**Cotton candy vending kiosk, truck-shaped**

**Who and why**
- Operators of shopping centres and amusement halls want to sell fresh cotton candy without staff.
- The kiosk must look like a small truck and let children watch the floss being made.
- Mid-priced product, 200 a year.

**What it does**
- The customer chooses on a 21.5-inch touch monitor and pays by coin. A robot winds the floss on a stick and hands it out.
- A serving is 40 g and 250 mm across, from any of four coloured sugars, ready within two minutes.
- It can press petals into the floss.
- At least 180 servings between sugar refills.
- Ready to spin within five minutes of a cold start.

**Fits with**
- Paper sticks, 6 mm across and 350 mm long.
- Handling payload: 0.1 kg.
- 220 V single-phase outlet, NEMA 6-15 (15 A); 2,700 W at most.
- No water or drain connection on site. It rinses itself from its own tank.

**Size and mass**
- At most 2,100 mm long, 950 mm deep and 2,400 mm high.
- At most 430 kg filled. Two people roll it into place on a flat floor.

**Environment**
- Indoors, 10 to 35 °C, up to 70% humidity. The floss must not shrink before it is sold.
- Sugar dust everywhere inside. Surfaces wipe clean.

**Safety**
- Customers cannot reach moving or hot parts.
- While floss is being made, the pickup hatch resists a 50 N pull by hand.
- A closing hatch presses on a hand with at most 25 N.
- Stable on a 10° slope, also with the front doors open (IEC 60335).

**Service**
- One attendant refills sugar, sticks and water from the front.
- Electrics are reached without disturbing the food side.

**Open**
- Processes and suppliers.

---

**What one sale asks for**

A serving is 40 g of sugar on a 350 mm stick, grown to 250 mm across. The machine must fetch a stick, melt and spin sugar, wind it, shape it and pass it out. The loads are small. The hard parts are heat on a fast rotor, sticky dust, and a public hand near both.

**A narrow well instead of a wide pan**

A hand-operated machine throws threads into a wide pan. The chamber here is 440 mm deep between front frame and back wall, so a 500 mm pan does not fit. I sink a 100 mm head into a 280 mm well and let three tilted blades blow the threads upward to a nearly level stick.

The bare stick must go down to the threads. It crosses the head's axis 36 mm above the lid, sloping 10° down, which puts its tip 15 mm below the rim. As the floss grows, the arm rises and levels. At full size the stick is at 658 + 36 + 125 = 819 mm above the floor.

**Heating a head at 4,000 rpm**

Heaters inside the head would need 2,000 / 220 = 9 A through brushes. A fixed induction coil heats a magnetic stainless ring under the aluminium body instead, across a 5 mm gap, and the slip rings carry only a temperature signal. The turning head weighs about 1.7 kg, so reaching 195 °C takes roughly 1.7 × 900 × 175 / 2,000 = 134 s plus losses.

The shaft runs in two 6001 bearings 82 mm apart. A 5 g lump of sugar at 40 mm radius pulls with 0.005 × 0.04 × 419² = 35 N, about 70 N on the upper bearing, which is light duty. Heat is the greater threat, so the bearings have C4 clearance and high-temperature grease. A 180 W motor sits beside the shaft and drives it 1:1 by toothed belt, which leaves the shaft's centre free for the sugar pipe.

**An arm that works in one plane**

Stick pickup, well, shaping loop and hatch all lie in or near one vertical plane. A six-axis robot would add joints with nothing to do. A gantry would need about 300 × 350 mm of open slides in sugar dust, and a turning wrist as well. Three hinges with closed gearboxes and a twirling socket are enough. The links are 195 and 120 mm, with 135 mm from wrist to socket mouth.

Held straight out with the full payload, taking 1.1 kg for the forearm, 0.5 kg for the hand and 0.3 N m for the upper arm:

- Shoulder: 0.3 + 9.81 × (1.1 × 0.255 + 0.5 × 0.35 + 0.1 × 0.635) = 5.4 N m. The NEMA 23 stepper with a 10:1 gearbox is rated at 6.
- Elbow: 9.81 × (1.1 × 0.06 + 0.5 × 0.155 + 0.1 × 0.44) = 1.8 N m. A 10:1 gearbox gives 0.45 × 0.6 × 0.9 × 10 = 2.4; 5:1 would give 1.2 and fail.
- Wrist: 0.5 N m against 1.2, so 5:1 is enough.

The gearboxes' own bearings carry the links. These are 6 mm plates of milled 6061. Upper arm and hand are keyed to the shafts, with turned hubs; the forearm carries the elbow and wrist motors. Printed PA12 pods keep sugar off the motors.

**Sticks and sugar**

A grooved roller drops one stick per turn into a trough. Three slides with 8 mm lead screws and a turner bring it upright above the arm. On its way down the lift pushes the stick past the socket's 18 N ball plunger, and on its way up it carries about 9 N; it is rated at 50.

Each colour has a blow-moulded PP canister and an acetal rotor with four 0.4 g pockets. At 30 rpm that is 48 g a minute, or 40 g in 50 s. A blower carries the sugar through a duct and hose of 6 mm bore, and a last pipe of 5 mm bore, into the head.

**Two panes and one bolt**

The pickup bay lies between two lifting polycarbonate panes. A spindle driving a pane both ways could press with the actuator's full 100 N. Here the actuator only pulls a rope, and the pane falls by its own weight: 0.378 × 0.48 × 0.005 × 1,200 × 9.81 = 11 N.

A spring-set solenoid bolt holds the shut outer pane. Its contact enables the arm's step signals, the head driver and the induction relay in hardware, so none of them is driven with the hatch unlocked.

**The truck body at 200 a year**

This volume does not pay for press tools. Shells, doors and shelves are laser-cut and folded steel, mostly 1.5 and 2 mm, welded and powder coated. Wheels, mudguards, bumper and megaphone horn are vacuum-formed ABS with a 2.5 mm wall; the wheels, mudguards and bumper have 3° draft. Flat trim is laser-cut acrylic, edge-lit around the windows.

The wheels are dummies. The kiosk rolls on four levelling casters rated at 250 kg each, under a frame of 40 × 30 × 3 tube that runs on beneath the bonnet.

**Power, air and cables**

Coil, heater fans and exhaust take 2,000 + 300 + 60 W. That leaves 340 W for everything else, so the controller switches the heater fans off while coil and head both run hard. Warm air enters below the deck, rises through the well and leaves by a filter and a roof blower.

The arm's leads run in a looped conduit from a 19-pole plug. Door harnesses hang in loops beside the hinges, and each door has an earth strap. Three door switches cut heat, head and pumps. The stepper supply stays on, because the arm has no brakes and must hold its position.

**Building and servicing**

The cabinet is welded and coated first. Head, arm, feeder and electrical panel are built on the bench and go in through the front or rear openings. The doors are hung last. Sugar, sticks and tanks are reached from the front, the electrical panel from the rear. The main breaker sits behind the left door, above the pickup bay.

**Check against the brief**

- Size: met. 1,896 long over headlamp and side trim, 840 deep over awning and rear lock, 2,140 high.
- Mass: not shown. The 360 kg budget with 20 kg of water, 8 kg of sugar and 5 kg of sticks makes 393 kg of the 430 allowed, but the pieces' own masses must be added up before release.
- Payload 0.1 kg: met when held at full stretch. Only a tenth is left at the shoulder for the conduit's drag and for starting, so the controller limits it there to 60°/s², which takes 0.18 kg m² × 1.05 rad/s² = 0.19 N m of the 0.6 left. The conduit's drag has to fit in the other 0.4 and is still to be measured.
- 180 servings: met if the four colours sell evenly; 8 kg / 40 g = 200, and the magazine takes about 600 sticks.
- Two minutes: to be tested; dosing takes 50 s.
- Warm-up: to be tested; estimate under three minutes.
- Petals: to be tested. With the stick at 10° the floss passes 82 mm short of the shaping loop, so the arm goes on to tilt it to 29°, along the loop's edge, with its axis 95 mm away. The loop then presses 125 − 95 = 30 mm into the floss, once for each petal, and the stick turns between.
- 2,700 W: to be tested with the heater fans interlocked. At 12.3 A the plug is within its 15 A, and the internal breaker is a 15 A one, because 16 A would not protect it.
- Serving: 100 pockets of 0.4 g make the 40 g dose from any of four canisters, but the rotors run by time, so the dose is to be weighed; 250 mm across is to be tested.
- Temperature, humidity, wiping clean, self-rinsing and rolling by two people: to be tested.
- Hatch: closing force met at 11 N. The 50 N pull is met; the pane lifts 4.5 mm and stays closed. The 8 mm bolt stands 9 mm out of its case and bends at 50 × 9 / 50 = 9 MPa, and the case's two M3 screws share 50 × 63 / 28 = 113 N, which is little for either.
- Moving parts out of reach: to be tested. The bolt's contact cuts the drive of arm and head, but the head coasts, so the controller unlocks the hatch only when the head driver's speed pulses have stopped.
- Hot parts out of reach: missed. At handover both panes are open, and the head is about 760 mm from the pickup opening, within an adult's reach. Its heating is off by then, but it is still hot. Before release the well needs a driven lid that a hand cannot lift, shut before the outer pane can unlock. The lid must itself stay cool enough to touch; it is still to be designed, and adds some seconds to each sale.
- 10° slope: to be tested. With the doors open I estimate the centre of mass 180 mm behind the front feet and 900 mm up, which gives 11°.
- Front refilling, and electrics apart from the food side: met.
- Truck shape, view of the winding, 21.5-inch monitor, coin payment and 6 × 350 mm sticks: met.
- Price: not costed.

Other weak spots:

- One 3 mm lock cam holds both front doors and will not stop a crowbar. I have yet to ask the buyer what break-in the doors must withstand; more strength means added bolts at top and bottom.
- The waste can holds 9 L against 20 L of water and would overflow onto a public floor, so a float switch in its neck breaks the water pump's lead at about 8 L. The attendant must empty it at least twice per tank.
- The arm sinks if mains power fails, even at handover with both panes open. Its joints need power-off brakes, which the model lacks, and the shoulder's load must be worked out again with their mass.
- The screen's centre, 1,507 mm up, is high for a seated customer. It can drop by less than 60 mm before it meets the door's upper baffle, and below that is the window; a lower screen needs a new layout of the door, still to be worked out.

The model does not yet have the well's lid or the arm's brakes, and its screen is still at that height.

design.py (build123d, millimetres) builds the pieces and their assembly, and ends with product, the parts list, where each made piece names the folder of its shop programs. Its other words: bodies: what moves as one, the first standing still; joins: how the copies of a body hold; joints: a tree, each at 0 in the pose drawn; stops: copies that meet at the end of a range; couples: gears, screws, belts and cables; cables: drawn only; order: each copy with the way it comes from, and how far; show: about six seconds of the product at work; yearly: how many are made in a year; spec: the ratings, loads, sizes and flows of such a product; drives: what moves each axis; tools: tool points with their payload. Part 1 of 6:

FILE: design.py
"""Truck-shaped cotton candy vending kiosk: cabinet, doors, arm, spinning head, stick feeder, dosers and electrics."""

from functools import cache
from math import acos, atan2, cos, degrees, dist, radians, sin, sqrt, tan

from build123d import *

# ---------------------------------------------------------------- sketches and features
# A sketch's (u, v) is (y, z) across "x", (x, z) across "y" and (x, y) across "z". Features work on the open BuildPart.
WAY = {"x": (1, 0, 0), "y": (0, 1, 0), "z": (0, 0, 1)}
RIGHT, LEFT, BACK, FRONT, UP, DOWN = (1, 0, 0), (-1, 0, 0), (0, 1, 0), (0, -1, 0), (0, 0, 1), (0, 0, -1)
CLEAR = {3: 3.4, 4: 4.5, 5: 5.5, 6: 6.6, 8: 9}  # clearance holes, ISO 273 medium
SHANK = {3: 4.2, 4: 5.4, 5: 6.4, 6: 8.7}  # holes for self-clinching nuts and standoffs
SUNK = {3: 6.8, 4: 9.1, 5: 11.3}  # countersinks for ISO 10642
PITCH = {3: 0.5, 4: 0.7, 5: 0.8, 6: 1, 8: 1.25, 20: 1.5}
FAR = 3000  # the length of a cut through everything
EDGE_BREAK = 0.3  # on the cut edges of the large outer steel pieces, which are brushed before bending and welding
HERE = [Location()]
PLACES = {}  # where each piece's copies stand


def across(axis, at):
    return {"x": Plane.YZ.offset(at), "y": Plane.XZ.offset(-at), "z": Plane.XY.offset(at)}[axis]


def point(axis, at, uv):
    return across(axis, at).from_local_coords(tuple(uv))


def polar(r, angle, centre=(0, 0)):
    return (centre[0] + r * cos(radians(angle)), centre[1] + r * sin(radians(angle)))


def circle_of(count, r, start=0, centre=(0, 0)):
    return [polar(r, start + 360 * k / count, centre) for k in range(count)]


def grid(us, vs):
    return [(u, v) for u in us for v in vs]


def corners(w, h, centre=(0, 0)):
    return grid((centre[0] - w / 2, centre[0] + w / 2), (centre[1] - h / 2, centre[1] + h / 2))


def grown(span, by):
    return (span[0] - by, span[1] + by, span[2] - by, span[3] + by)


def about(centre, w, h):
    return (centre[0] - w / 2, centre[0] + w / 2, centre[1] - h / 2, centre[1] + h / 2)


def rect(u0, u1, v0, v1, r=0):
    with BuildSketch() as sketch, Locations(((u0 + u1) / 2, (v0 + v1) / 2)):
        RectangleRounded(abs(u1 - u0), abs(v1 - v0), r) if r else Rectangle(abs(u1 - u0), abs(v1 - v0))
    return sketch.sketch


def discs(d, *centres):
    with BuildSketch() as sketch, Locations(*(centres or [(0, 0)])):
        Circle(d / 2)
    return sketch.sketch


def slot(a, b, width):
    with BuildSketch() as sketch, Locations(((a[0] + b[0]) / 2, (a[1] + b[1]) / 2)):
        SlotCenterToCenter(dist(a, b), width, rotation=degrees(atan2(b[1] - a[1], b[0] - a[0])))
    return sketch.sketch


def outline(*points):
    """A polygon; a third number rounds that corner."""
    with BuildSketch() as sketch:
        Polygon(*[p[:2] for p in points], align=None)
        for u, v, r in (p for p in points if len(p) == 3 and p[2]):
            fillet(sketch.vertices().sort_by_distance((u, v, 0))[0], r)
    return sketch.sketch


def flower(d, centre=(0, 0), petals=6):
    with BuildSketch() as sketch, Locations(centre):
        Circle(0.36 * d)
        with PolarLocations(0.3 * d, petals, start_angle=90):
            Circle(0.2 * d)
    return sketch.sketch


def section(t, *points):
    """Sheet of thickness t on the left of a line; a third number is the inside radius of that bend, else t."""
    ways = [(Vector(b[:2]) - Vector(a[:2])).normalized() for a, b in zip(points, points[1:])]
    near, far = [], []
    for p, a, b in zip(points, [ways[0], *ways], [*ways, ways[-1]]):
        turn, r = a.cross(b).Z, p[2] if len(p) == 3 else t
        q = Vector(p[:2]) + Vector(-a.Y - b.Y, a.X + b.X) * (t / (1 + a.dot(b)))
        radii = (0, 0) if abs(turn) < 1e-9 else (r + t, r) if turn > 0 else (r, r + t)
        near.append((*p[:2], radii[0]))
        far.append((q.X, q.Y, radii[1]))
    return outline(*near, *far[::-1])


def plate(axis, a, b, sketch, mode=Mode.ADD):
    extrude(across(axis, a) * sketch, amount=b - a, dir=WAY[axis], mode=mode)


def cut(axis, sketch, a=-FAR, b=FAR):
    plate(axis, a, b, sketch, Mode.SUBTRACT)


def holes(axis, d, centres, a=-FAR, b=FAR):
    cut(axis, discs(d, *centres), a, b)


def block(x0, x1, y0, y1, z0, z1, mode=Mode.ADD):
    plate("z", z0, z1, rect(x0, x1, y0, y1), mode)


def rod(axis, d, a, b, *centres):
    plate(axis, a, b, discs(d, *centres))


def turned(*profile, mode=Mode.ADD, at=Location()):
    """Revolves (radius, z) points about z."""
    add(at * Solid.revolve((Plane.XZ * outline(*profile)).face(), 360, Axis.Z), mode=mode)


def aimed(at, way):
    """A place whose z points along way."""
    return Plane(origin=at, z_dir=way).location


def facing(axis, at, centres, side=1):
    """Places on a face square to axis, z pointing to that side: where screw heads bear."""
    return [aimed(point(axis, at, c), Vector(WAY[axis]) * side) for c in centres]


def on(frames, places):
    return [frame * place for frame in frames for place in places]


def sunk_holes(axis, size, at, centres, side, depth=40):
    """Countersunk clearance holes, heads flush with the face at `at`, which looks to that side."""
    head, shank = SUNK[size] / 2, CLEAR[size] / 2
    for place in facing(axis, at, centres, side):
        turned((0, 0), (head, 0), (shank, shank - head), (shank, -depth), (0, -depth), mode=Mode.SUBTRACT, at=place)


def blind_holes(axis, d, at, centres, side, depth, tapped=True):
    """Holes drilled into the face at `at`, with the drill's point; tapped ones are drilled three pitches deeper."""
    core, end = ((d - PITCH[d]) / 2, depth + 3 * PITCH[d]) if tapped else (d / 2, depth)
    step = [(d / 2, -depth), (core, -depth)] if tapped else []
    for place in facing(axis, at, centres, side):
        turned((0, 1), (d / 2, 1), *step, (core, -end), (0, -end - 0.6 * core), mode=Mode.SUBTRACT, at=place)


def break_edges(t, size):
    """Chamfers the cut edges of a sheet of thickness t on both faces; a size of 0 leaves the piece as it is cut."""
    if size:
        narrow = [face for face in faces() if 2 * face.area < t * sum(edge.length for edge in face.edges())]
        rims = [edge for face in narrow for edge in face.edges()]
        chamfer([edge for edge in rims if rims.count(edge) == 1], size)


def formed_shell(w, h, r, depth, edge, wall, draft=3):
    """A vacuum-formed tray, open at z = 0: w x h at the rim with corners r, its crown rounded by edge."""
    for inset, mode in ((0, Mode.ADD), (wall, Mode.SUBTRACT)):
        add(formed_body(w, h, r, depth, edge, inset, draft), mode=mode)


def formed_body(w, h, r, depth, edge, inset, draft=3):
    with BuildPart() as part:
        extrude(rect(*grown(about((0, 0), w, h), -inset), r - inset), amount=depth - inset, taper=draft)
        fillet(part.edges().group_by(Axis.Z)[-1], edge - inset)
    return part.part


# ---------------------------------------------------------------- standard parts
HEADS = {"ISO4762": {3: (5.5, 3), 4: (7, 4), 5: (8.5, 5), 6: (10, 6), 8: (13, 8)},
         "ISO7380": {3: (5.7, 1.65), 4: (7.6, 2.2), 5: (9.5, 2.75), 6: (10.5, 3.3)},
         "ISO10642": {3: (6.7, 1.86), 4: (9, 2.48), 5: (11.2, 3.1)}, "ISO4017": {4: (7, 2.8), 5: (8, 3.5)}}


@cache
def make_screw(name):
    """The head bears on z = 0 and the shank points to -z."""
    standard, size = name.split()
    d, length = (int(n) for n in size[1:].split("x"))
    tip = [(d / 2, 0.12 * d - length), (0.38 * d, -length), (0, -length)]
    wide, high = HEADS[standard][d] if standard in HEADS else (d, 0)
    with BuildPart() as part:
        if standard == "ISO4762":
            turned((0, high), (wide / 2, high), (wide / 2, 0), (d / 2, 0), *tip)
        elif standard == "ISO7380":
            turned((0, high), (0.22 * wide, high), (0.45 * wide, 0.4 * high), (wide / 2, 0), (d / 2, 0), *tip)
        elif standard == "ISO10642":
            turned((0, 0), (wide / 2, 0), (d / 2, -high), *tip)
        else:
            turned((0, 0), (d / 2, 0), *tip)
        if standard == "ISO4017":
            plate("z", 0, high, outline(*circle_of(6, wide / sqrt(3))))
        else:
            top = 0 if standard == "ISO10642" else high
            cut("z", outline(*circle_of(6, 0.3 * d)), top - 0.35 * d, top)
    return part.part


@cache
def make_ring(bore, outside, high):
    """A washer, bearing ring, spacer or, without a bore, a pin or pad; it stands on z = 0."""
    with BuildPart() as part:
        Cylinder(outside / 2, high, align=(Align.CENTER, Align.CENTER, Align.MIN))
        if bore:
            Hole(bore / 2)
    return part.part


@cache
def make_pin(d, long):
    with BuildPart() as part:
        turned((0, 0), (0.4 * d, 0), (d / 2, 0.1 * d), (d / 2, long - 0.1 * d), (0.4 * d, long), (0, long))
    return part.part


def make_clinch_nut(d):
    """Its body stands on z = 0, on the side of the sheet away from the screw's head."""
    wide, high = {3: (6.3, 1.5), 4: (7.9, 2), 5: (8.7, 2), 6: (11, 4)}[d]
    with BuildPart() as part:
        turned((d / 2, -0.9), (SHANK[d] / 2, -0.9), (SHANK[d] / 2, 0), (wide / 2, 0), (wide / 2, high), (d / 2, high))
    return part.part


def make_e_clip():
    """DIN 6799, for a groove of 5."""
    with BuildPart() as part:
        plate("z", 0, 0.7, discs(11) - discs(5) - rect(0, 6, -2.05, 2.05))
    return part.part


@cache
def make_foot():
    with BuildPart() as part:
        turned((0, 0), (5, 0), (4.2, -3), (0, -3))
    return part.part


SWITCH_D, SWITCH_PITCH, SWITCH_LONG, SWITCH_GAP = 5, 0.5, 25, 0.5  # M5 x 0.5 inductive switch, set by its thread and lock nut


def make_home_switch():
    """Its sensing face is at z = 0."""
    with BuildPart() as part:
        rod("z", SWITCH_D, -SWITCH_LONG, 0)
    return part.part


def make_switch_nut():
    """ISO 4035, M5 x 0.5."""
    with BuildPart() as part:
        plate("z", 0, 2.5, outline(*circle_of(6, 8 / sqrt(3))) - discs(SWITCH_D))
    return part.part


def tapped(d, axis, at, centres, side, depth):
    """The threads of a bought unit."""
    return [{"male": False, "d": d, "pitch": PITCH[d], "from": list(point(axis, at, c)), "to": list(point(axis, at - side * depth, c))} for c in centres]


def stud(d, z0, z1, pitch=None):
    return [{"male": True, "d": d, "pitch": pitch or PITCH[d], "from": [0, 0, z0], "to": [0, 0, z1]}]


# ---------------------------------------------------------------- cabinet (panels are drawn about the cabinet's own origin)
LENGTH, DEPTH, BASE, ROOF, CORNER = 1320, 750, 120, 1800, 65
SHEET, HEAVY, LIP = 1.5, 2, 20  # sheet gauges and welding flange
SPLIT, DOOR_GAP, DOOR_BACK, PROUD = 550, 3, 45, -25
FACE = DOOR_BACK + DOOR_GAP
IN_LEFT, IN_RIGHT, IN_FRONT, IN_BACK, IN_FLOOR, IN_ROOF = SHEET, LENGTH - SHEET, FACE + HEAVY, DEPTH - HEAVY, BASE + SHEET, ROOF - SHEET
PARTITION, BULKHEAD, BAY_WALL = 520, 490, 72
CHAMBER_LEFT, REAR_BAY = PARTITION + SHEET, BULKHEAD + SHEET
CEILING, CHAMBER_FLOOR, BAY_FLOOR = 1290, 450, 770
SHELF = CEILING + HEAVY
DECK, DECK_EDGE, DECK_FOOT = 684, 955, 915
WELL, WELL_D = (1135, 262), 280
RIM_SCREWS = circle_of(6, 162, 0, WELL)
STICK_Y, HANDOVER_X = 255, 700
HATCH, HATCH_RIM, LEDGE = (90, 440, 860, 1245), 15, (15, 780, 835)  # the inner door's opening and its frame; the stiffener under it: depth, foot, top
BAY_TOP = 1262  # of the way into the pickup bay
SIDE_WINDOW, WINDSCREEN = (135, 455, 690, 1210), (130, 590, 940, 1580)
SIDE_SLOTS = [(604, 385 + 125 * k) for k in range(7)]
REAR_OPENING = (470, 1270, 300, 1720)
FILTER = (1085, 1285, 336, 460)
BONNET_SCREWS = grid((110, 630), (180, 700))
SIGN_SCREWS = grid((380, 700, 1000, 1180), (95,))
POST = (166, 150)
POST_SCREWS = corners(56, 56, POST)
TUBE_W, TUBE_H, TUBE_WALL, BASE_TUBES, BASE_X, CROSS_TUBES = 40, 30, 3, (90, 630), (-420, 1180), (-380, 750, 1030)  # the base frame runs on under the bonnet
CASTER_X, CASTER_HIGH, CASTER_PAD = (CROSS_TUBES[0], CROSS_TUBES[-1]), 82, 8  # the front casters stand behind the dummy wheels
BONNET_CASTER = 160  # this one is set back under the cross tube; the one under the doors stands at the front, so the kiosk tips at over 10 degrees with both open
CASTER_SCREWS = corners(58, 58)  # levelling caster, size 60
INLET, PLUG, LARGE_WAY, SMALL_WAY, TINY_WAY = (420, 690), (520, 750, 16), 44, 18, 9  # mains gland in the floor, the plug as it lies, holes for grommets
SUGAR_WAY, BONNET_WAY, SIGN_WAY, ARM_WAY, PUMP_WAY, SENSOR_WAY, LAMP_WAY = (310, 268), (560, 400), (1114, 130), (580, 520), (700, 400), (90, 100), (690, 1600)
FEEDER_WAYS = grid((621, 680, 790, 980, 1042), (1650,))
LOOM_WAY, LEFT_LOOM = (120, 220, 15), (645, 290)  # an opening with edge trim: width, length, corner, and its middle
HEAD_WAY = (1100, 400)  # only grommets pierce the tank room, so the warm air leaves it by the well
BULKHEAD_WAYS = [ARM_WAY, PUMP_WAY, HEAD_WAY, *FEEDER_WAYS]
FLOOR_VENTS = [slot((x, 520), (x, 590), 6) for x in range(800, 990, 14)]
RIM_LED, LED_SLOT = (200, 5), (204, 6)  # LED strips lie in slots of the skin, behind the edge-lit plates
SIDE_LEDS = ((295, 646), (500, 950))  # one lies, one stands
RAIL_X, RAIL_TOP, HEAD_SCREW_Y = (WELL[0] - 66, WELL[0] + 66), 477, (WELL[1] - 60, WELL[1] + 90)
AIR_DUCT, FANS = (1160, 1280, 500, 1270), [(1220, 760), (1220, 950), (1220, 1140)]
DUCT_DEEP, EXHAUST_OUT, HOOD_TOP = 70, 110, 1754
EXHAUST, EXHAUST_MOUTH = (1170, IN_ROOF - 2 - EXHAUST_OUT), (15, 70, 8, 78)  # the blower's axis; its mouth, from there and from the bulkhead, lies under slots in the roof


def inner_outline():
    r = CORNER - SHEET
    return outline((IN_LEFT, IN_FLOOR), (IN_RIGHT, IN_FLOOR, r), (IN_RIGHT, IN_ROOF, r), (IN_LEFT, IN_ROOF, r))


def led_slots(lying=(), standing=()):
    return Sketch() + [rect(*about(c, *LED_SLOT), 2) for c in lying] + [rect(*about(c, *LED_SLOT[::-1]), 2) for c in standing]


def make_left_shell(edge=EDGE_BREAK):
    with BuildPart() as part:
        plate("y", FACE, DEPTH, section(SHEET, (SPLIT, ROOF), (0, ROOF, CORNER - SHEET), (0, BASE)))
        cut("x", rect(*WINDSCREEN, 35), -1, 10)
        break_edges(SHEET, edge)
        holes("x", CLEAR[6], BONNET_SCREWS, -1, 10)
        holes("x", SMALL_WAY, [BONNET_WAY], -1, 10)
        holes("z", CLEAR[5], POST_SCREWS + SIGN_SCREWS[:1], ROOF - 10)
    return part.part


def make_right_shell(edge=EDGE_BREAK):
    with BuildPart() as part:
        r = CORNER - SHEET
        plate("y", FACE, DEPTH, section(SHEET, (LENGTH - 120, BASE), (LENGTH, BASE, r), (LENGTH, ROOF, r), (SPLIT, ROOF)))
        cut("x", rect(*SIDE_WINDOW, 20), LENGTH - 10)
        for y, z in SIDE_SLOTS:
            cut("x", slot((y, z), (y, z + 105), 4), LENGTH - 10)
        x0, x1, y0, y1 = EXHAUST_MOUTH
        cut("z", Sketch() + [slot(*grid((EXHAUST[0] + x0 + 4, EXHAUST[0] + x1 - 4), (REAR_BAY + y,)), 8) for y in range(y0 + 5, y1, 12)], ROOF - 10)
        break_edges(SHEET, edge)
        holes("z", CLEAR[5], SIGN_SCREWS[1:], ROOF - 10)
        holes("z", SMALL_WAY, [SIGN_WAY], ROOF - 10)
        cut("x", led_slots(SIDE_LEDS[:1], SIDE_LEDS[1:]), LENGTH - 10)
    return part.part


def make_floor(edge=EDGE_BREAK):
    """Cool air comes in by its slots, for the electrical panel and the heater fans."""
    with BuildPart() as part:
        plate("z", BASE, IN_FLOOR, rect(IN_LEFT, LENGTH - 120, FACE, DEPTH))
        cut("z", Sketch() + FLOOR_VENTS)
        break_edges(SHEET, edge)
        holes("z", 20.5, [INLET])
    return part.part


def make_face_frame():
    with BuildPart() as part:
        plate("y", FACE, IN_FRONT, inner_outline())
        for z0, z1 in ((150, 745), (776, BAY_TOP), (1316, 1762)):
            cut("y", rect(BAY_WALL + 6, 478, z0, z1, 10))
        for x0, z0, z1 in ((568, 150, 430), (560, 640, 1250), (545, 1300, 1770)):
            cut("y", rect(x0, 1262, z0, z1, 10))
        for switch in DOOR_SWITCHES[::2]:
            holes("y", 7, [switch])
            holes("y", SHANK[3], switch_screws(switch))
    return part.part


def make_back_frame():
    with BuildPart() as part:
        plate("y", IN_BACK, DEPTH, inner_outline())
        cut("y", rect(*REAR_OPENING, 10))
        holes("y", 7, [DOOR_SWITCHES[1]])
        holes("y", SHANK[3], switch_screws(DOOR_SWITCHES[1]))
    return part.part


def make_partition():
    with BuildPart() as part:
        plate("y", IN_FRONT, IN_BACK, section(SHEET, (PARTITION + LIP, IN_ROOF), (PARTITION, IN_ROOF), (PARTITION, IN_FLOOR), (PARTITION + LIP, IN_FLOOR)))
        cut("x", rect(*HATCH, 8))
        cut("x", rect(*about(LEFT_LOOM, *LOOM_WAY[:2]), LOOM_WAY[2]))
        holes("x", SMALL_WAY, [SUGAR_WAY, LAMP_WAY])
        holes("x", SWITCH_D, [PANE_SWITCH])
    return part.part


def make_hatch_frame():
    with BuildPart() as part:
        plate("x", CHAMBER_LEFT, CHAMBER_LEFT + 3, rect(*grown(HATCH, HATCH_RIM), 3) - rect(*HATCH, 8))
    return part.part


def make_wall_ledge():
    with BuildPart() as part:
        deep, z0, z1 = LEDGE
        plate("y", IN_FRONT, BOX_Y, section(SHEET, (CHAMBER_LEFT, z0), (CHAMBER_LEFT + deep, z0), (CHAMBER_LEFT + deep, z1), (CHAMBER_LEFT, z1)))
    return part.part


def make_bulkhead():
    """The chamber's back wall; the electrical panel hangs behind it."""
    with BuildPart() as part:
        r, left = CORNER - SHEET, CHAMBER_LEFT + LIP
        plate("y", BULKHEAD, REAR_BAY, outline((left, IN_FLOOR), (IN_RIGHT, IN_FLOOR, r), (IN_RIGHT, IN_ROOF, r), (left, IN_ROOF), (left, IN_ROOF - 4), (CHAMBER_LEFT, IN_ROOF - 4),
                                               (CHAMBER_LEFT, IN_FLOOR + 4), (left, IN_FLOOR + 4)))
        cut("y", rect(AIR_DUCT[0] + 10, AIR_DUCT[1] - 10, AIR_DUCT[2] + 10, AIR_DUCT[2] + 70, 8))
        holes("y", 100, [EXHAUST])
        holes("y", LARGE_WAY, BULKHEAD_WAYS)
        holes("y", SHANK[3], EXHAUST_SCREWS + PUMP_SCREWS + TERMINAL_SCREWS)
    return part.part


def make_bay_back():
    with BuildPart() as part:
        plate("z", BAY_FLOOR, CEILING, section(SHEET, (BAY_WALL + SHEET, BULKHEAD + LIP), (BAY_WALL + SHEET, BULKHEAD), (PARTITION, BULKHEAD), (PARTITION, BULKHEAD + LIP)))
    return part.part


def make_bay_wall():
    """The left wall of the pickup bay, and the back of the lit windscreen."""
    with BuildPart() as part:
        plate("x", BAY_WALL, BAY_WALL + SHEET, rect(IN_FRONT, IN_BACK, BAY_FLOOR, IN_ROOF))
        holes("x", SHANK[3], HAND_SENSOR_SCREWS)
    return part.part


def make_bay_floor():
    with BuildPart() as part:
        plate("y", IN_FRONT, BULKHEAD + LIP, section(SHEET, (PARTITION, BAY_FLOOR - LIP), (PARTITION, BAY_FLOOR), (IN_LEFT, BAY_FLOOR), (IN_LEFT, BAY_FLOOR - LIP)))
        holes("z", SMALL_WAY, [SENSOR_WAY])
    return part.part


def make_bay_shelf():
    """Its right edge stands off the partition, so that the inner pane passes."""
    with BuildPart() as part:
        left = BAY_WALL + SHEET
        plate("y", IN_FRONT, BULKHEAD + LIP, section(HEAVY, (left, CEILING + LIP), (left, CEILING), (PARTITION - 32, CEILING), (PARTITION - 32, CEILING + LIP)))
        holes("z", SHANK[4], BREAKER_SCREWS + lamp_screws(BAY_LAMP))
        holes("z", SMALL_WAY, SHELF_WAYS[2:])
    return part.part


def make_feeder_shelf():
    with BuildPart() as part:
        plate("y", IN_FRONT, BULKHEAD, section(HEAVY, (CHAMBER_LEFT, CEILING + LIP), (CHAMBER_LEFT, CEILING), (IN_RIGHT, CEILING), (IN_RIGHT, CEILING + LIP)))
        cut("z", rect(*FILTER, 6))
        holes("z", 24, [(HANDOVER_X, STICK_Y)])
        holes("z", SMALL_WAY, SHELF_WAYS[:2])
        holes("z", SHANK[4], shelf_screws())
        holes("z", CLEAR[4], MAGAZINE_SCREWS)
    return part.part


def make_deck():
    """Chamber floor, slope and raised deck in one."""
    with BuildPart() as part:
        plate("y", IN_FRONT, BULKHEAD, section(HEAVY, (IN_RIGHT, DECK), (DECK_EDGE, DECK), (DECK_FOOT, CHAMBER_FLOOR), (CHAMBER_LEFT, CHAMBER_FLOOR), (CHAMBER_LEFT, CHAMBER_FLOOR - LIP)))
        holes("z", WELL_D + 4, [WELL])
        holes("z", SHANK[4], RIM_SCREWS)
    return part.part


def make_head_rail():
    with BuildPart() as part:
        plate("y", IN_FRONT, BULKHEAD, section(3, (18, -26), (18, 0), (-18, 0), (-18, -26)))
        holes("z", SHANK[6], grid((0,), HEAD_SCREW_Y))
    return part.part


def make_air_duct():
    with BuildPart() as part:
        x0, x1, z0, z1 = AIR_DUCT
        top = REAR_BAY + DUCT_DEEP
        plate("z", z0 + 4, z1 - 4, section(SHEET, (x1, REAR_BAY), (x1, top), (x0, top), (x0, REAR_BAY)))
        plate("x", x0 + 4, x1 - 4, section(SHEET, (REAR_BAY, z0), (top, z0), (top, z1), (REAR_BAY, z1)))
        holes("y", 74, FANS)
        holes("y", SHANK[3], [p for fan in FANS for p in fan_screws(fan)])
    return part.part


def make_exhaust_hood():
    """Leads the chamber's air from the filter to the blower, apart from the sticks and the feeder."""
    with BuildPart() as part:
        x0, x1, front, _ = grown(FILTER, 4)
        plate("z", SHELF, HOOD_TOP, section(SHEET, (x0, BULKHEAD), (x0, front), (x1, front), (x1, BULKHEAD)))
    return part.part


def make_hood_lid():
    with BuildPart() as part:
        plate("z", HOOD_TOP, HOOD_TOP + SHEET, rect(*grown(FILTER, 4)[:3], BULKHEAD))
    return part.part


def make_tube(long, edge=0):
    with BuildPart() as part:
        span = (-TUBE_W / 2, TUBE_W / 2, -TUBE_H, 0)
        plate("x", 0, long, rect(*span, 4) - rect(*grown(span, -TUBE_WALL), 1))
        if edge:
            chamfer(part.faces().filter_by(Axis.X).edges(), edge)
    return part.part


def make_base_tube(edge=EDGE_BREAK):
    return make_tube(BASE_X[1] - BASE_X[0], edge)


def make_cross_tube():
    return make_tube(BASE_TUBES[1] - BASE_TUBES[0] - TUBE_W)


def make_caster_pad():
    with BuildPart() as part:
        plate("z", 0, CASTER_PAD, rect(-40, 40, -40, 40, 8))
        holes("z", 6, CASTER_SCREWS)
    return part.part


def make_caster():
    """A swivel caster with a levelling foot in its frame."""
    with BuildPart() as part:
        plate("z", CASTER_HIGH - 5, CASTER_HIGH, rect(-36.5, 36.5, -36.5, 36.5, 6))
        holes("z", CLEAR[6], CASTER_SCREWS)
        rod("z", 58, CASTER_HIGH - 22, CASTER_HIGH - 5)
        plate("x", -19, 19, outline((-28, 60), (28, 60), (48, 24, 8), (38, 15), (-28, 28, 8)))
        rod("x", 50, -12.5, 12.5, (33, 25))
        rod("z", 12, 10, 40, (0, -12))
        rod("z", 44, 0, 12, (0, -12))
    return part.part


BOSS_R, BOSS_HIGH, POST_HIGH = 10, 9, 18  # welded M5 bosses


def make_boss(high):
    with BuildPart() as part:
        turned((2.5, 0), (BOSS_R, 0), (BOSS_R, high - 0.5), (BOSS_R - 0.5, high), (2.5, high))
    return part.part


def make_short_boss():
    return make_boss(BOSS_HIGH)


def make_long_boss():
    return make_boss(POST_HIGH)


CASTERS = [Pos(x, y, 0) for x, y in [(CASTER_X[0], BONNET_CASTER), *grid(CASTER_X, BASE_TUBES)[1:]]]
PLACES |= dict.fromkeys(["Left shell", "Right shell", "Floor", "Face frame", "Back frame", "Partition", "Bulkhead", "Bay back", "Bay wall", "Bay floor", "Bay shelf", "Feeder shelf", "Deck", "Air duct"], HERE)
PLACES |= dict.fromkeys(["Hatch frame", "Wall ledge", "Exhaust hood", "Hood lid"], HERE)
PLACES |= {
    "Head rail": [Pos(x, 0, RAIL_TOP) for x in RAIL_X],
    "Base tube": [Pos(BASE_X[0], y, BASE) for y in BASE_TUBES],
    "Cross tube": [Pos(x, BASE_TUBES[0] + TUBE_W / 2, BASE) * Rot(0, 0, 90) for x in CROSS_TUBES],
    "Caster pad": on(CASTERS, [Pos(0, 0, CASTER_HIGH)]),
    "Caster": CASTERS,
    "Caster screw": on(CASTERS, facing("z", CASTER_HIGH - 5, CASTER_SCREWS, -1)),
}

# ---------------------------------------------------------------- doors
PIVOT_IN, PIVOT_Y, HINGE_Z, LEAF = 8, 35, (320, 950, 1580), 8  # concealed hinges
WASHER, CORNER_LEG = 1.6, 12
HINGE_CLIP_Z = 2 * LEAF + WASHER + 0.4  # a clip over each leaf keeps the shut door from being lifted off
LEFT_PIVOT, RIGHT_PIVOT = (PIVOT_IN, PIVOT_Y), (LENGTH - PIVOT_IN, PIVOT_Y)
LEFT_SKIN, RIGHT_SKIN = PROUD + SHEET, SHEET  # the doors' inner faces
MIDDLE = SPLIT / 2
PICKUP = about((MIDDLE, 1035), 354, 436)
PICKUP_SURROUND = (MIDDLE - 230, MIDDLE + 230, 425, 1355)
THROAT, THROAT_FLANGE = (MIDDLE - 207, MIDDLE + 207, BAY_FLOOR + 2, BAY_TOP), 21  # closes the door's hollow round the pickup opening
THROAT_MID = (MIDDLE, (LEFT_SKIN + DOOR_BACK) / 2)
LINTEL_TOP, LINTEL_SCREWS = BAY_TOP + SHEET, corners(THROAT[1] - THROAT[0] + 24, 30, THROAT_MID)
BAFFLE_Z, BAFFLE_LIP, BAFFLE_WAY = (570, 1268), 16, (1283, 20)  # they close the right door's hollow under and over the chamber
INSTRUCTIONS = about((MIDDLE - 5, 1579), 404, 296)
COIN, LOCK = (249, 579), (460, 644)
COIN_SCREWS, LOCK_SCREWS = corners(50, 110, COIN), corners(0, 76, LOCK)[:2]
LIGHT, GOLD = 8, 5  # edge-lit plate and gold facing
WINDOW = (616, 1230, 666, 1202)
WINDOW_MID = ((WINDOW[0] + WINDOW[1]) / 2, (WINDOW[2] + WINDOW[3]) / 2)
WINDOW_BOSSES = grid((WINDOW[0] + 60, WINDOW_MID[0], WINDOW[1] - 60), (WINDOW[2] - 26, WINDOW[3] + 26)) + grid((WINDOW[0] - 26, WINDOW[1] + 26), WINDOW_MID[1:])
GLASS, GASKET, FOAM, WINDOW_CLAMP = 5, 2, 3, 3  # the bosses let the clamp squeeze each foam gasket from 3 to 2
SCREEN, SCREEN_W, SCREEN_H = (990, 1507), 476, 268  # 21.5 inch panel
SCREEN_EARS = (380, 336)
SCREEN_BOSSES = corners(*SCREEN_EARS, SCREEN)
WINDOW_LEDS, SCREEN_LEDS = grid(WINDOW_MID[:1], (WINDOW[2] - 12, WINDOW[3] + 12)), corners(0, 326, SCREEN)[:2]
PICKUP_LEDS = grid((PICKUP_SURROUND[0] - 7, PICKUP_SURROUND[1] + 7), (1020,))
PORT, PORT_D = (645, 1583), 92
SPEAKER_BOSSES = corners(0, 124, PORT)[:2]
WHEEL_Z, REAR_WHEEL_X, FRONT_WHEEL_X = 218, 1096, -255
WHEEL_SCREWS = [(0, 110), (-100, -50), (100, -50)]
AWNING_X, AWNING_TOP, AWNING_OUT, AWNING_EAVE, SCALLOPS, CHEEK = (562, 1272), 1797, 70, 1712, 10, 15
CHEEK_X = (AWNING_X[0] + CHEEK / 2, AWNING_X[1] - CHEEK / 2)
CHEEK_SCREWS = grid(CHEEK_X, (1712, 1745))
REAR_DOOR, REAR_DEEP = grown(REAR_OPENING, 15), 12
REAR_PIVOT, REAR_HINGE_Z, REAR_LOCK = (REAR_DOOR[1] + 6, DEPTH + 6), (480, 1400), (REAR_OPENING[0] + 28, 1000)
DOOR_DOGS = grid((640, 1100), (REAR_OPENING[3] - BOSS_R - 1,))  # they reach under the opening's top edge, so the rear door lifts off only when open


def wheel_screws(x):
    return [(x + u, WHEEL_Z + v) for u, v in WHEEL_SCREWS]


def door_tray(x0, x1, face, round_corners, openings, edge):
    """A door's skin with four flanges and its large openings, their edges broken by edge; round_corners: bottom left, bottom right, top right, top left."""
    bend = 2 * SHEET
    stop = [CORNER + CORNER_LEG if r else bend + 1 for r in round_corners]
    plate("x", x0 + stop[0], x1 - stop[1], section(SHEET, (face, BASE + 100), (face, BASE), (DOOR_BACK, BASE)))
    plate("x", x0 + stop[3], x1 - stop[2], section(SHEET, (DOOR_BACK, ROOF), (face, ROOF), (face, ROOF - 100)))
    plate("z", BASE + stop[0], ROOF - stop[3], section(SHEET, (x0, DOOR_BACK), (x0, face), (x0 + 100, face)))
    plate("z", BASE + stop[1], ROOF - stop[2], section(SHEET, (x1 - 100, face), (x1, face), (x1, DOOR_BACK)))
    u0, u1, v0, v1 = grown((x0, x1, BASE, ROOF), -bend)
    plate("y", face, face + SHEET, outline(*[(u, v, (CORNER - bend) * r) for (u, v), r in zip([(u0, v0), (u1, v0), (u1, v1), (u0, v1)], round_corners)]))
    cut("y", openings)
    if edge:
        flange_ends = [(rim.center().X, rim.center().Z) for rim in edges().filter_by(Axis.Y) if rim.length > bend]
        mouths = [rim for side in faces().filter_by(Axis.Y) for mouth in side.inner_wires() for rim in mouth.edges()]
        chamfer(mouths + [rim for rim in edges().group_by(Axis.Y)[-1] if rim.length > bend], edge)
        with BuildSketch() as bevels, Locations(*flange_ends):
            RegularPolygon(edge, 4)
        cut("y", bevels.sketch, face + bend, DOOR_BACK)


def make_left_door(edge=EDGE_BREAK):
    with BuildPart() as part:
        door_tray(0, SPLIT, PROUD, (False, False, False, True), rect(*PICKUP, 4), edge)
        cut("y", rect(*about(COIN, 42, 102), 2))
        cut("y", rect(*about(LOCK, 26, 60), 3))
        holes("y", SHANK[3], COIN_SCREWS + LOCK_SCREWS)
        cut("y", led_slots(standing=PICKUP_LEDS))
    return part.part


def make_right_door(edge=EDGE_BREAK):
    with BuildPart() as part:
        door_tray(SPLIT + DOOR_GAP, LENGTH, 0, (False, True, True, False), rect(*WINDOW, 50) + discs(PORT_D, PORT), edge)
        cut("y", rect(*about(SCREEN, SCREEN_W + 4, SCREEN_H + 4), 3))
        holes("y", CLEAR[5], wheel_screws(REAR_WHEEL_X))
        holes("y", CLEAR[4], CHEEK_SCREWS)
        holes("y", SMALL_WAY, [(REAR_WHEEL_X, WHEEL_Z)])
        cut("y", led_slots(WINDOW_LEDS + SCREEN_LEDS))
    return part.part


def make_corner_strip(wide):
    """Rolled, and welded in between two flanges of a door."""
    with BuildPart() as part:
        plate("y", -wide, 0, section(2 * SHEET, (CORNER, -CORNER_LEG), (CORNER, CORNER, CORNER - 2 * SHEET), (-CORNER_LEG, CORNER)))
    return part.part


def make_left_corner():
    return make_corner_strip(DOOR_BACK - PROUD)


def make_right_corner():
    return make_corner_strip(DOOR_BACK)


def make_frame_leaf():
    """A gooseneck about the pivot; the door's flange meets its step at 90 degrees."""
    with BuildPart() as part:
        step, back = DOOR_BACK - PIVOT_Y, FACE - PIVOT_Y
        plate("z", 0, LEAF, outline((0, -5.5), (0, 5.5), (-step, 5.5), (-step, back), (-45, back), (-45, 4, 3), (-18, -5.5, 10)) + discs(11))
        holes("z", 6, [(0, 0)])
    return part.part


def make_door_leaf():
    with BuildPart() as part:
        plate("z", 0, LEAF, outline((PIVOT_IN - SHEET, 6.5, 2), (-8, 6.5, 4), (-20, -28, 4), (PIVOT_IN - SHEET, -28)))
        holes("z", 6.4, [(0, 0)])
    return part.part


def make_hinge_pin():
    """Grooved for a DIN 6799 clip."""
    with BuildPart() as part:
        z = HINGE_CLIP_Z
        turned((0, 0), (2.6, 0), (3, 0.4), (3, z), (2.5, z), (2.5, z + 0.75), (3, z + 0.75), (3, z + 3.4), (2.4, z + 4), (0, z + 4))
    return part.part


def make_pickup_throat():
    """A side with half of the sill; the lintel is screwed to the flanges of both halves once the pane is in."""
    with BuildPart() as part:
        x, _, z0, z1 = THROAT
        plate("y", LEFT_SKIN, DOOR_BACK, section(SHEET, (MIDDLE, z0), (x, z0), (x, z1), (x - THROAT_FLANGE, z1)))
        holes("z", SHANK[4], LINTEL_SCREWS[:2])
    return part.part


def make_throat_lintel():
    """The pane passes in front of it, and the rope post through its notch."""
    with BuildPart() as part:
        plate("z", BAY_TOP, LINTEL_TOP, rect(THROAT[0] - THROAT_FLANGE, THROAT[1] + THROAT_FLANGE, LEFT_SKIN + BAR + 3, DOOR_BACK, 2))
        cut("z", rect(MIDDLE - BOSS_R - 3, MIDDLE + BOSS_R + 3, LEFT_SKIN, LEFT_SKIN + ROPE_Y + 6, 3))
        holes("z", CLEAR[4], LINTEL_SCREWS)
        holes("z", SHANK[3], shifted(BOLT_SCREWS, PANE_BOLT))
    return part.part


def make_door_baffle():
    with BuildPart() as part:
        plate("x", SPLIT + DOOR_GAP + 2 * SHEET, LENGTH - 2 * SHEET, section(SHEET, (RIGHT_SKIN, 0), (DOOR_BACK, 0), (DOOR_BACK, BAFFLE_LIP)))
        holes("z", SMALL_WAY, [BAFFLE_WAY])
    return part.part


def make_door_seal():
    """Drawn free: a baffle's lip squeezes it from 4.5 to 3."""
    with BuildPart() as part:
        block(SPLIT + 10, LENGTH - 20, FACE - 4.5, FACE, BAFFLE_LIP - 12, BAFFLE_LIP)
    return part.part


def make_door_tongue():
    """The left door shuts over it, and so holds the right door."""
    with BuildPart() as part:
        plate("y", 0, HEAVY, rect(-16, 12, -70, 70, 3))
    return part.part


def make_lock_keeper():
    with BuildPart() as part:
        plate("x", -16, 16, section(3, (-22, 30), (-22, 0), (0, 0)))
    return part.part


LOCK_FACE, CAM_Y, REAR_CAM = PROUD - LIGHT - GOLD, FACE - 19, 17.2


def make_lock_case():
    with BuildPart() as part:
        plate("y", -6, 0, rect(-20, 20, -48, 48, 5))
        plate("y", 0, 40, rect(-12, 12, -29, 29, 3))
        holes("y", 12.2, [(0, 0)])
        holes("y", CLEAR[3], corners(0, 76)[:2])
    return part.part


def make_lock_handle():
    with BuildPart() as part:
        cam = CAM_Y - LOCK_FACE
        plate("x", -9, 9, outline((-6.2, 32), (-6.2, -32), (-12, -32), (-22, 0, 20), (-12, 32)))
        rod("y", 12, -7, cam)
        cam_seat(cam)
    return part.part


def cam_seat(y):
    block(-3, 3, y, y + 2.8, -3, 3)
    holes("y", 4, [(0, 0)], y - 7, y + 3)


def make_lock_cam():
    with BuildPart() as part:
        plate("y", 0, 3, slot((0, 0), (36, 0), 16) - rect(-3.05, 3.05, -3.05, 3.05))
    return part.part


def make_coin_acceptor():
    with BuildPart() as part:
        plate("y", -4, 0, rect(-32, 32, -62, 62, 3))
        block(-20, 20, 0, 120, -50, 50)
        block(-12, 12, -9, -4, -48, 52)
        block(-1.5, 1.5, -9, 10, 14, 44, Mode.SUBTRACT)
        block(-8, 8, -9, 12, -42, -14, Mode.SUBTRACT)
        block(-16, 16, -16, -9, -6, 2)
        holes("y", CLEAR[3], corners(50, 110), -5, 1)
    return part.part


def make_coin_box():
    """A cradle for the cash tray, welded to the door under the acceptor."""
    with BuildPart() as part:
        plate("z", 4, 60, section(SHEET, (60, 0), (60, 110), (-60, 110), (-60, 0)))
        plate("x", -56, 56, section(SHEET, (0, 0), (110, 0), (110, 40)))
    return part.part


def make_cash_tray():
    with BuildPart() as part:
        span = about((0, 54), 114, 105)
        plate("z", 0, 100, rect(*span, 8))
        cut("z", rect(*grown(span, -2), 6), 2)
    return part.part


def make_sheet(thick, face, *windows):
    """A flat-cut piece that stands on y = 0 and faces the front."""
    with BuildPart() as part:
        plate("y", -thick, 0, face)
        for window in windows:
            cut("y", window)
    return part.part


def pickup_windows():
    return [rect(*about(COIN, 42, 102), 2), rect(*about(LOCK, 26, 60), 3), discs(CLEAR[3], *COIN_SCREWS, *LOCK_SCREWS)]


def make_pickup_light():
    return make_sheet(LIGHT, rect(*grown(PICKUP_SURROUND, 16), 76), rect(*PICKUP, 4), *pickup_windows())


def make_pickup_surround():
    return make_sheet(GOLD, rect(*PICKUP_SURROUND, 60), rect(*grown(PICKUP, 9), 6), *pickup_windows())


def make_instruction_panel():
    return make_sheet(15, rect(*INSTRUCTIONS, 38))


def make_window_light():
    return make_sheet(GOLD, rect(*grown(WINDOW, 16), 66), rect(*WINDOW, 50))


def make_window_glass():
    return make_sheet(GLASS, rect(*grown(WINDOW, 14), 60))


def make_window_gasket():
    return make_sheet(FOAM, rect(*grown(WINDOW, 8), 58), rect(*grown(WINDOW, 1), 51))


def make_window_clamp():
    return make_sheet(WINDOW_CLAMP, rect(*grown(WINDOW, 36), 50), rect(*grown(WINDOW, 1), 50), discs(CLEAR[5], *WINDOW_BOSSES))


def make_rim_led():
    with BuildPart() as part:
        plate("y", 0, SHEET, rect(*about((0, 0), *RIM_LED)))
    return part.part


def make_screen_light():
    return make_sheet(LIGHT, rect(*about((0, 0), 540, 346), 45), rect(*about((0, 0), SCREEN_W, SCREEN_H), 3))


def make_screen_surround():
    return make_sheet(GOLD, rect(*about((0, 0), 512, 314), 28), rect(*about((0, 0), SCREEN_W + 8, SCREEN_H + 8), 5))


def make_touchscreen():
    with BuildPart() as part:
        plate("y", 0, 34, rect(*about((0, 0), 516, 308), 4))
        plate("y", -SHEET, 0, rect(*about((0, 0), SCREEN_W + 2, SCREEN_H + 2), 3))
        for x in (-SCREEN_EARS[0] / 2, SCREEN_EARS[0] / 2):
            plate("y", BOSS_HIGH, BOSS_HIGH + 2, rect(x - 15, x + 15, -178, 178, 4))
        holes("y", CLEAR[5], corners(*SCREEN_EARS))
    return part.part


def make_port_flower():
    return make_sheet(3, flower(128), discs(PORT_D))


def make_speaker():
    with BuildPart() as part:
        turned((0, 0), (50, 0), (50, 11), (26, 26), (26, 38), (0, 38), at=Rot(-90, 0, 0))
        plate("y", BOSS_HIGH, BOSS_HIGH + 2, slot((0, -62), (0, 62), 18))
        holes("y", CLEAR[5], corners(0, 124)[:2])
    return part.part


AWNING_SLOPE = degrees(atan2(AWNING_TOP - AWNING_EAVE, AWNING_OUT))
ON_AWNING = Pos(0, -AWNING_OUT, AWNING_EAVE) * Rot(AWNING_SLOPE, 0, 0)  # y runs up the slope
AWNING_SCREWS = grid(CHEEK_X, (24, 70))


def make_awning(edge=EDGE_BREAK):
    with BuildPart() as part:
        x0, x1 = AWNING_X
        pitch, hem = (x1 - x0) / SCALLOPS, AWNING_EAVE - 20
        top = polar(dist((0, AWNING_TOP), (-AWNING_OUT, AWNING_EAVE)) - 3, AWNING_SLOPE, (-AWNING_OUT, AWNING_EAVE))
        plate("x", x0, x1, section(SHEET, top, (-AWNING_OUT, AWNING_EAVE, 6), (-AWNING_OUT, hem)))
        scallops = discs(pitch + 1, *[(x0 + pitch * (k + 0.5), hem + 10) for k in range(SCALLOPS)]) & rect(x0, x1, hem - pitch, hem)
        plate("y", -AWNING_OUT, SHEET - AWNING_OUT, scallops)
        break_edges(SHEET, edge)
        extrude(ON_AWNING * discs(CLEAR[4], *AWNING_SCREWS), amount=4, both=True, mode=Mode.SUBTRACT)
    return part.part


def make_awning_cheek():
    with BuildPart() as part:
        drop, nose = SHEET / cos(radians(AWNING_SLOPE)), SHEET - AWNING_OUT
        eave = AWNING_EAVE - drop + SHEET * tan(radians(AWNING_SLOPE))
        plate("x", -CHEEK / 2, CHEEK / 2, outline((0, AWNING_EAVE - 18), (0, AWNING_TOP - drop, 1), (nose, eave, 7), (nose, AWNING_EAVE - 18)))
        blind_holes("y", 4, 0, [(0, z) for _, z in CHEEK_SCREWS[:2]], 1, 10)
        for _, up in AWNING_SCREWS[:2]:
            turned((0, 0), (2, 0), (2, -11), (1.65, -11), (1.65, -13), (0, -14), mode=Mode.SUBTRACT, at=ON_AWNING * Pos(0, up, 1 - SHEET))
    return part.part


def make_rear_door(edge=EDGE_BREAK):
    with BuildPart() as part:
        x0, x1, z0, z1 = REAR_DOOR
        near, face = DEPTH + DOOR_GAP, DEPTH + DOOR_GAP + REAR_DEEP
        plate("z", z0 + 4, z1 - 4, section(SHEET, (x1, near), (x1, face), (x0, face), (x0, near)))
        plate("x", x0 + 4, x1 - 4, section(SHEET, (near, z0), (face, z0), (face, z1), (near, z1)))
        vents = [slot((x, z + 14 * k), (x + 90, z + 14 * k), 6) for x, z in ((1130, 1520), (1130, 900), (560, 400)) for k in range(8)]
        cut("y", Sketch() + vents)
        break_edges(SHEET, edge)
        holes("y", 19.2, [REAR_LOCK])
    return part.part


def make_hinge_pin_half():
    with BuildPart() as part:
        turned((0, -40), (5.5, -40), (5.5, 0), (3, 0), (3, 14), (0, 14))
        block(-2.5, 2.5, -6, 0, -40, 0)
    return part.part


def make_hinge_socket_half():
    with BuildPart() as part:
        turned((3.05, 0), (5.5, 0), (5.5, 40), (0, 40), (0, 15), (3.05, 15))
        block(-6, -4, -2.5, 2.5, 0, 40)
    return part.part


def make_cam_lock_barrel():
    with BuildPart() as part:
        turned((5.1, 3), (11.5, 3), (11.5, 0), (9.5, 0), (9.5, -16), (5.1, -16), at=Rot(-90, 0, 0))
    return part.part


def make_cam_lock_plug():
    """Drawn from the door's face inward."""
    with BuildPart() as part:
        rod("y", 10, -3.1, REAR_CAM)
        rod("y", 14, -4.5, -3.1)
        cam_seat(REAR_CAM)
    return part.part


RIGHT_HINGES = [Pos(*RIGHT_PIVOT, z) for z in HINGE_Z]
LEFT_HINGES = [Pos(*LEFT_PIVOT, z) for z in HINGE_Z]
FLIPPED = Pos(0, 0, LEAF) * Rot(0, 180, 0)
OVER = Pos(0, 0, LEAF + WASHER)

ON_SCREEN, ON_PORT = Pos(SCREEN[0], 0, SCREEN[1]), Pos(PORT[0], 0, PORT[1])
COIN_BOX, BAFFLES = Pos(COIN[0], LEFT_SKIN, 350), [Pos(0, 0, z) for z in BAFFLE_Z]
ON_REAR_LOCK = Pos(REAR_LOCK[0], DEPTH + DOOR_GAP + REAR_DEEP, REAR_LOCK[1])
STANDING, STRAP_Z, REAR_STRAP_Z = Rot(0, 90, 0), 400, 1250
EARTH_BOSSES = [*facing("y", RIGHT_SKIN, [(1220, STRAP_Z)]), *facing("y", LEFT_SKIN, [(120, STRAP_Z)]), *facing("y", DEPTH + DOOR_GAP + REAR_DEEP - SHEET, [(1235, REAR_STRAP_Z)], -1),
                *facing("y", IN_FRONT, [(1290, STRAP_Z), (40, STRAP_Z)]), *facing("y", IN_BACK, [(1295, REAR_STRAP_Z)], -1)]  # an earth strap for each door, on faces masked in the coating
LOCK_CAMS = [Pos(LOCK[0], CAM_Y, LOCK[1]), ON_REAR_LOCK * Rot(0, 0, 180) * Pos(0, REAR_CAM, 0)]
PLACES |= dict.fromkeys(["Left door", "Right door", "Rear door", "Awning", "Window light"], HERE)
PLACES |= {
    "Left corner": [Pos(CORNER, DOOR_BACK, ROOF - CORNER) * Rot(0, -90, 0)],
    "Right corner": [Pos(LENGTH - CORNER, DOOR_BACK, ROOF - CORNER), Pos(LENGTH - CORNER, DOOR_BACK, BASE + CORNER) * Rot(0, 90, 0)],
    "Frame leaf": RIGHT_HINGES + on(LEFT_HINGES, [FLIPPED]),
    "Door leaf": on(RIGHT_HINGES, [OVER]) + on(LEFT_HINGES, [OVER * FLIPPED]),
    "Hinge pin": RIGHT_HINGES + LEFT_HINGES, "Hinge clip": on(RIGHT_HINGES + LEFT_HINGES, [Pos(0, 0, HINGE_CLIP_Z)]),
    "Hinge washer": on(RIGHT_HINGES + LEFT_HINGES, [Pos(0, 0, LEAF)]),
    "Door buffer": facing("y", FACE, [(SPLIT + DOOR_GAP + 1, 520), (SPLIT - 6, 560)]),
    "Door tongue": [Pos(SPLIT + DOOR_GAP, DOOR_BACK, z) for z in (205, 1100)],
    "Lock keeper": [Pos(LOCK[0] + 38, FACE, LOCK[1] - 27)],
    "Lock case": [Pos(LOCK[0], LOCK_FACE, LOCK[1])],
    "Lock handle": [Pos(LOCK[0], LOCK_FACE, LOCK[1])],
    "Lock screw": facing("y", LOCK_FACE - 6, LOCK_SCREWS, -1),
    "Coin acceptor": [Pos(COIN[0], LOCK_FACE, COIN[1])],
    "Coin screw": facing("y", LOCK_FACE - 4, COIN_SCREWS, -1),
    "Coin box": [COIN_BOX], "Cash tray": [COIN_BOX * Pos(0, 0, SHEET)],
    "Pickup throat": [Pos(*THROAT_MID) * Rot(0, 0, turn) * Pos(*THROAT_MID).inverse() for turn in (0, 180)],
    "Throat lintel": HERE, "Lintel screw": facing("z", LINTEL_TOP, LINTEL_SCREWS),
    "Door baffle": BAFFLES, "Door seal": BAFFLES,
    "Door dog": facing("y", DEPTH + DOOR_GAP + REAR_DEEP - SHEET, DOOR_DOGS, -1),
    "Pickup light": [Pos(0, PROUD, 0)],
    "Pickup surround": [Pos(0, PROUD - LIGHT, 0)],
    "Instruction panel": [Pos(0, PROUD, 0)],
    "Window gasket": [Pos(0, RIGHT_SKIN + FOAM, 0), Pos(0, RIGHT_SKIN + BOSS_HIGH, 0)],
    "Window glass": [Pos(0, RIGHT_SKIN + GASKET + GLASS, 0)],
    "Window clamp": [Pos(0, RIGHT_SKIN + BOSS_HIGH + WINDOW_CLAMP, 0)],
    "Short boss": facing("y", RIGHT_SKIN, WINDOW_BOSSES + SCREEN_BOSSES + SPEAKER_BOSSES),
    "Window screw": facing("y", RIGHT_SKIN + BOSS_HIGH + WINDOW_CLAMP, WINDOW_BOSSES),
    "Screen screw": facing("y", RIGHT_SKIN + BOSS_HIGH + 2, SCREEN_BOSSES + SPEAKER_BOSSES),
    "Earth boss": EARTH_BOSSES, "Strap screw": on(EARTH_BOSSES, [Pos(0, 0, BOSS_HIGH)]),
    "Rim LED": [Pos(x, 0, z) for x, z in WINDOW_LEDS + SCREEN_LEDS] + [Pos(x, PROUD, z) * STANDING for x, z in PICKUP_LEDS]
    + [Pos(LENGTH, y, z) * Rot(0, 0, 90) * lie for (y, z), lie in zip(SIDE_LEDS, (Location(), STANDING))],
    "Screen light": [ON_SCREEN],
    "Screen surround": [ON_SCREEN * Pos(0, -LIGHT, 0)],
    "Touchscreen": [ON_SCREEN * Pos(0, RIGHT_SKIN, 0)],
    "Port flower": [ON_PORT],
    "Speaker": [ON_PORT * Pos(0, RIGHT_SKIN, 0)],
    "Awning cheek": [Pos(x, 0, 0) for x in CHEEK_X],
    "Awning screw": on([ON_AWNING], facing("z", 0, AWNING_SCREWS)),
    "Cheek screw": facing("y", RIGHT_SKIN, CHEEK_SCREWS),
    "Rear hinge pin": [Pos(*REAR_PIVOT, z) for z in REAR_HINGE_Z],
    "Rear hinge socket": [Pos(*REAR_PIVOT, z) for z in REAR_HINGE_Z],
    "Rear lock barrel": [ON_REAR_LOCK], "Rear lock plug": [ON_REAR_LOCK * Rot(0, 0, 180)],
    "Lock cam": LOCK_CAMS, "Cam screw": on(LOCK_CAMS, facing("y", 3, [(0, 0)])),
}

# ---------------------------------------------------------------- bonnet, wheels and trim
BONNET, BONNET_Y, BONNET_TOP, BONNET_NOSE, BONNET_FLAT = 495, (50, 690), 900, 697, 70
BONNET_MID = sum(BONNET_Y) / 2
BONNET_SLOPE = degrees(atan2(BONNET_TOP - BONNET_NOSE, BONNET - BONNET_FLAT))
NOSE = Pos(-BONNET, BONNET_MID, 0) * Rot(0, 0, -90)  # the bonnet's front, as a front face
LEFT_WALL, RIGHT_WALL = Rot(0, 0, -90), Pos(LENGTH, 0, 0) * Rot(0, 0, 90)
ON_SLOPE = Pos((-BONNET - BONNET_FLAT) / 2, BONNET_MID, (BONNET_TOP + BONNET_NOSE) / 2) * Rot(0, 90 - BONNET_SLOPE, 0) * Rot(0, 0, -90)
OUT = Rot(90, 0, 0)  # turns a formed shell's z to the front
WHEEL_R, WHEEL_DEEP, GUARD_R, GUARD_DEEP, GUARD_DROP, WHEEL_BACK, PETALS = 152, 50, 197, 56, 8, 10, 3
FORMED, BOND = 2.5, 0.1  # wall of the formed shells, and the glue line under their trimmed rims
TYRE, LENS = (WHEEL_R, WHEEL_DEEP, 14), (43, 30, 28)  # radius, height, edge
MARKER, LAMP_OFF, LAMP_Z = (-398, 568), 248, 572
GRILLE_TOP, GRILLE_FOOT, GRILLE_W, GRILLE_NARROW, SLATS = 588, 298, 180, 132, 5


def bonnet_line():
    return [(0, BONNET_TOP), (-BONNET_FLAT, BONNET_TOP, 30), (-BONNET, BONNET_NOSE, 60), (-BONNET, BASE)]


def make_bonnet_skin(edge=EDGE_BREAK):
    with BuildPart() as part:
        plate("y", BONNET_Y[0] + SHEET, BONNET_Y[1] - SHEET, section(SHEET, *bonnet_line()))
        break_edges(SHEET, edge)
        holes("x", SMALL_WAY, [(BONNET_MID + side * LAMP_OFF, LAMP_Z) for side in (-1, 1)])
    return part.part


def make_bonnet_side(edge=EDGE_BREAK, wheel=True):
    with BuildPart() as part:
        plate("y", 0, SHEET, outline(*[(*p[:2], p[2] + SHEET) if len(p) == 3 else p for p in bonnet_line()], (0, BASE)))
        break_edges(SHEET, edge)
        if wheel:
            holes("y", CLEAR[5], wheel_screws(FRONT_WHEEL_X))
            holes("y", SMALL_WAY, [(FRONT_WHEEL_X, WHEEL_Z)])
    return part.part


def make_bonnet_far_side(edge=EDGE_BREAK):
    return make_bonnet_side(edge, wheel=False)


def make_bonnet_frame(edge=EDGE_BREAK):
    with BuildPart() as part:
        span = (BONNET_Y[0] + SHEET, BONNET_Y[1] - SHEET, BASE, BONNET_TOP - SHEET)
        plate("x", -6, 0, rect(*span))
        cut("x", rect(*grown(span, -80), 20))
        break_edges(6, edge)
        holes("x", 6, BONNET_SCREWS)
    return part.part


def grille_outline(inset):
    top, foot = GRILLE_TOP - inset, GRILLE_FOOT + inset
    return outline((inset - GRILLE_W, top, 22 - inset), (inset - GRILLE_NARROW, foot, 22 - inset), (GRILLE_NARROW - inset, foot, 22 - inset), (GRILLE_W - inset, top, 22 - inset))
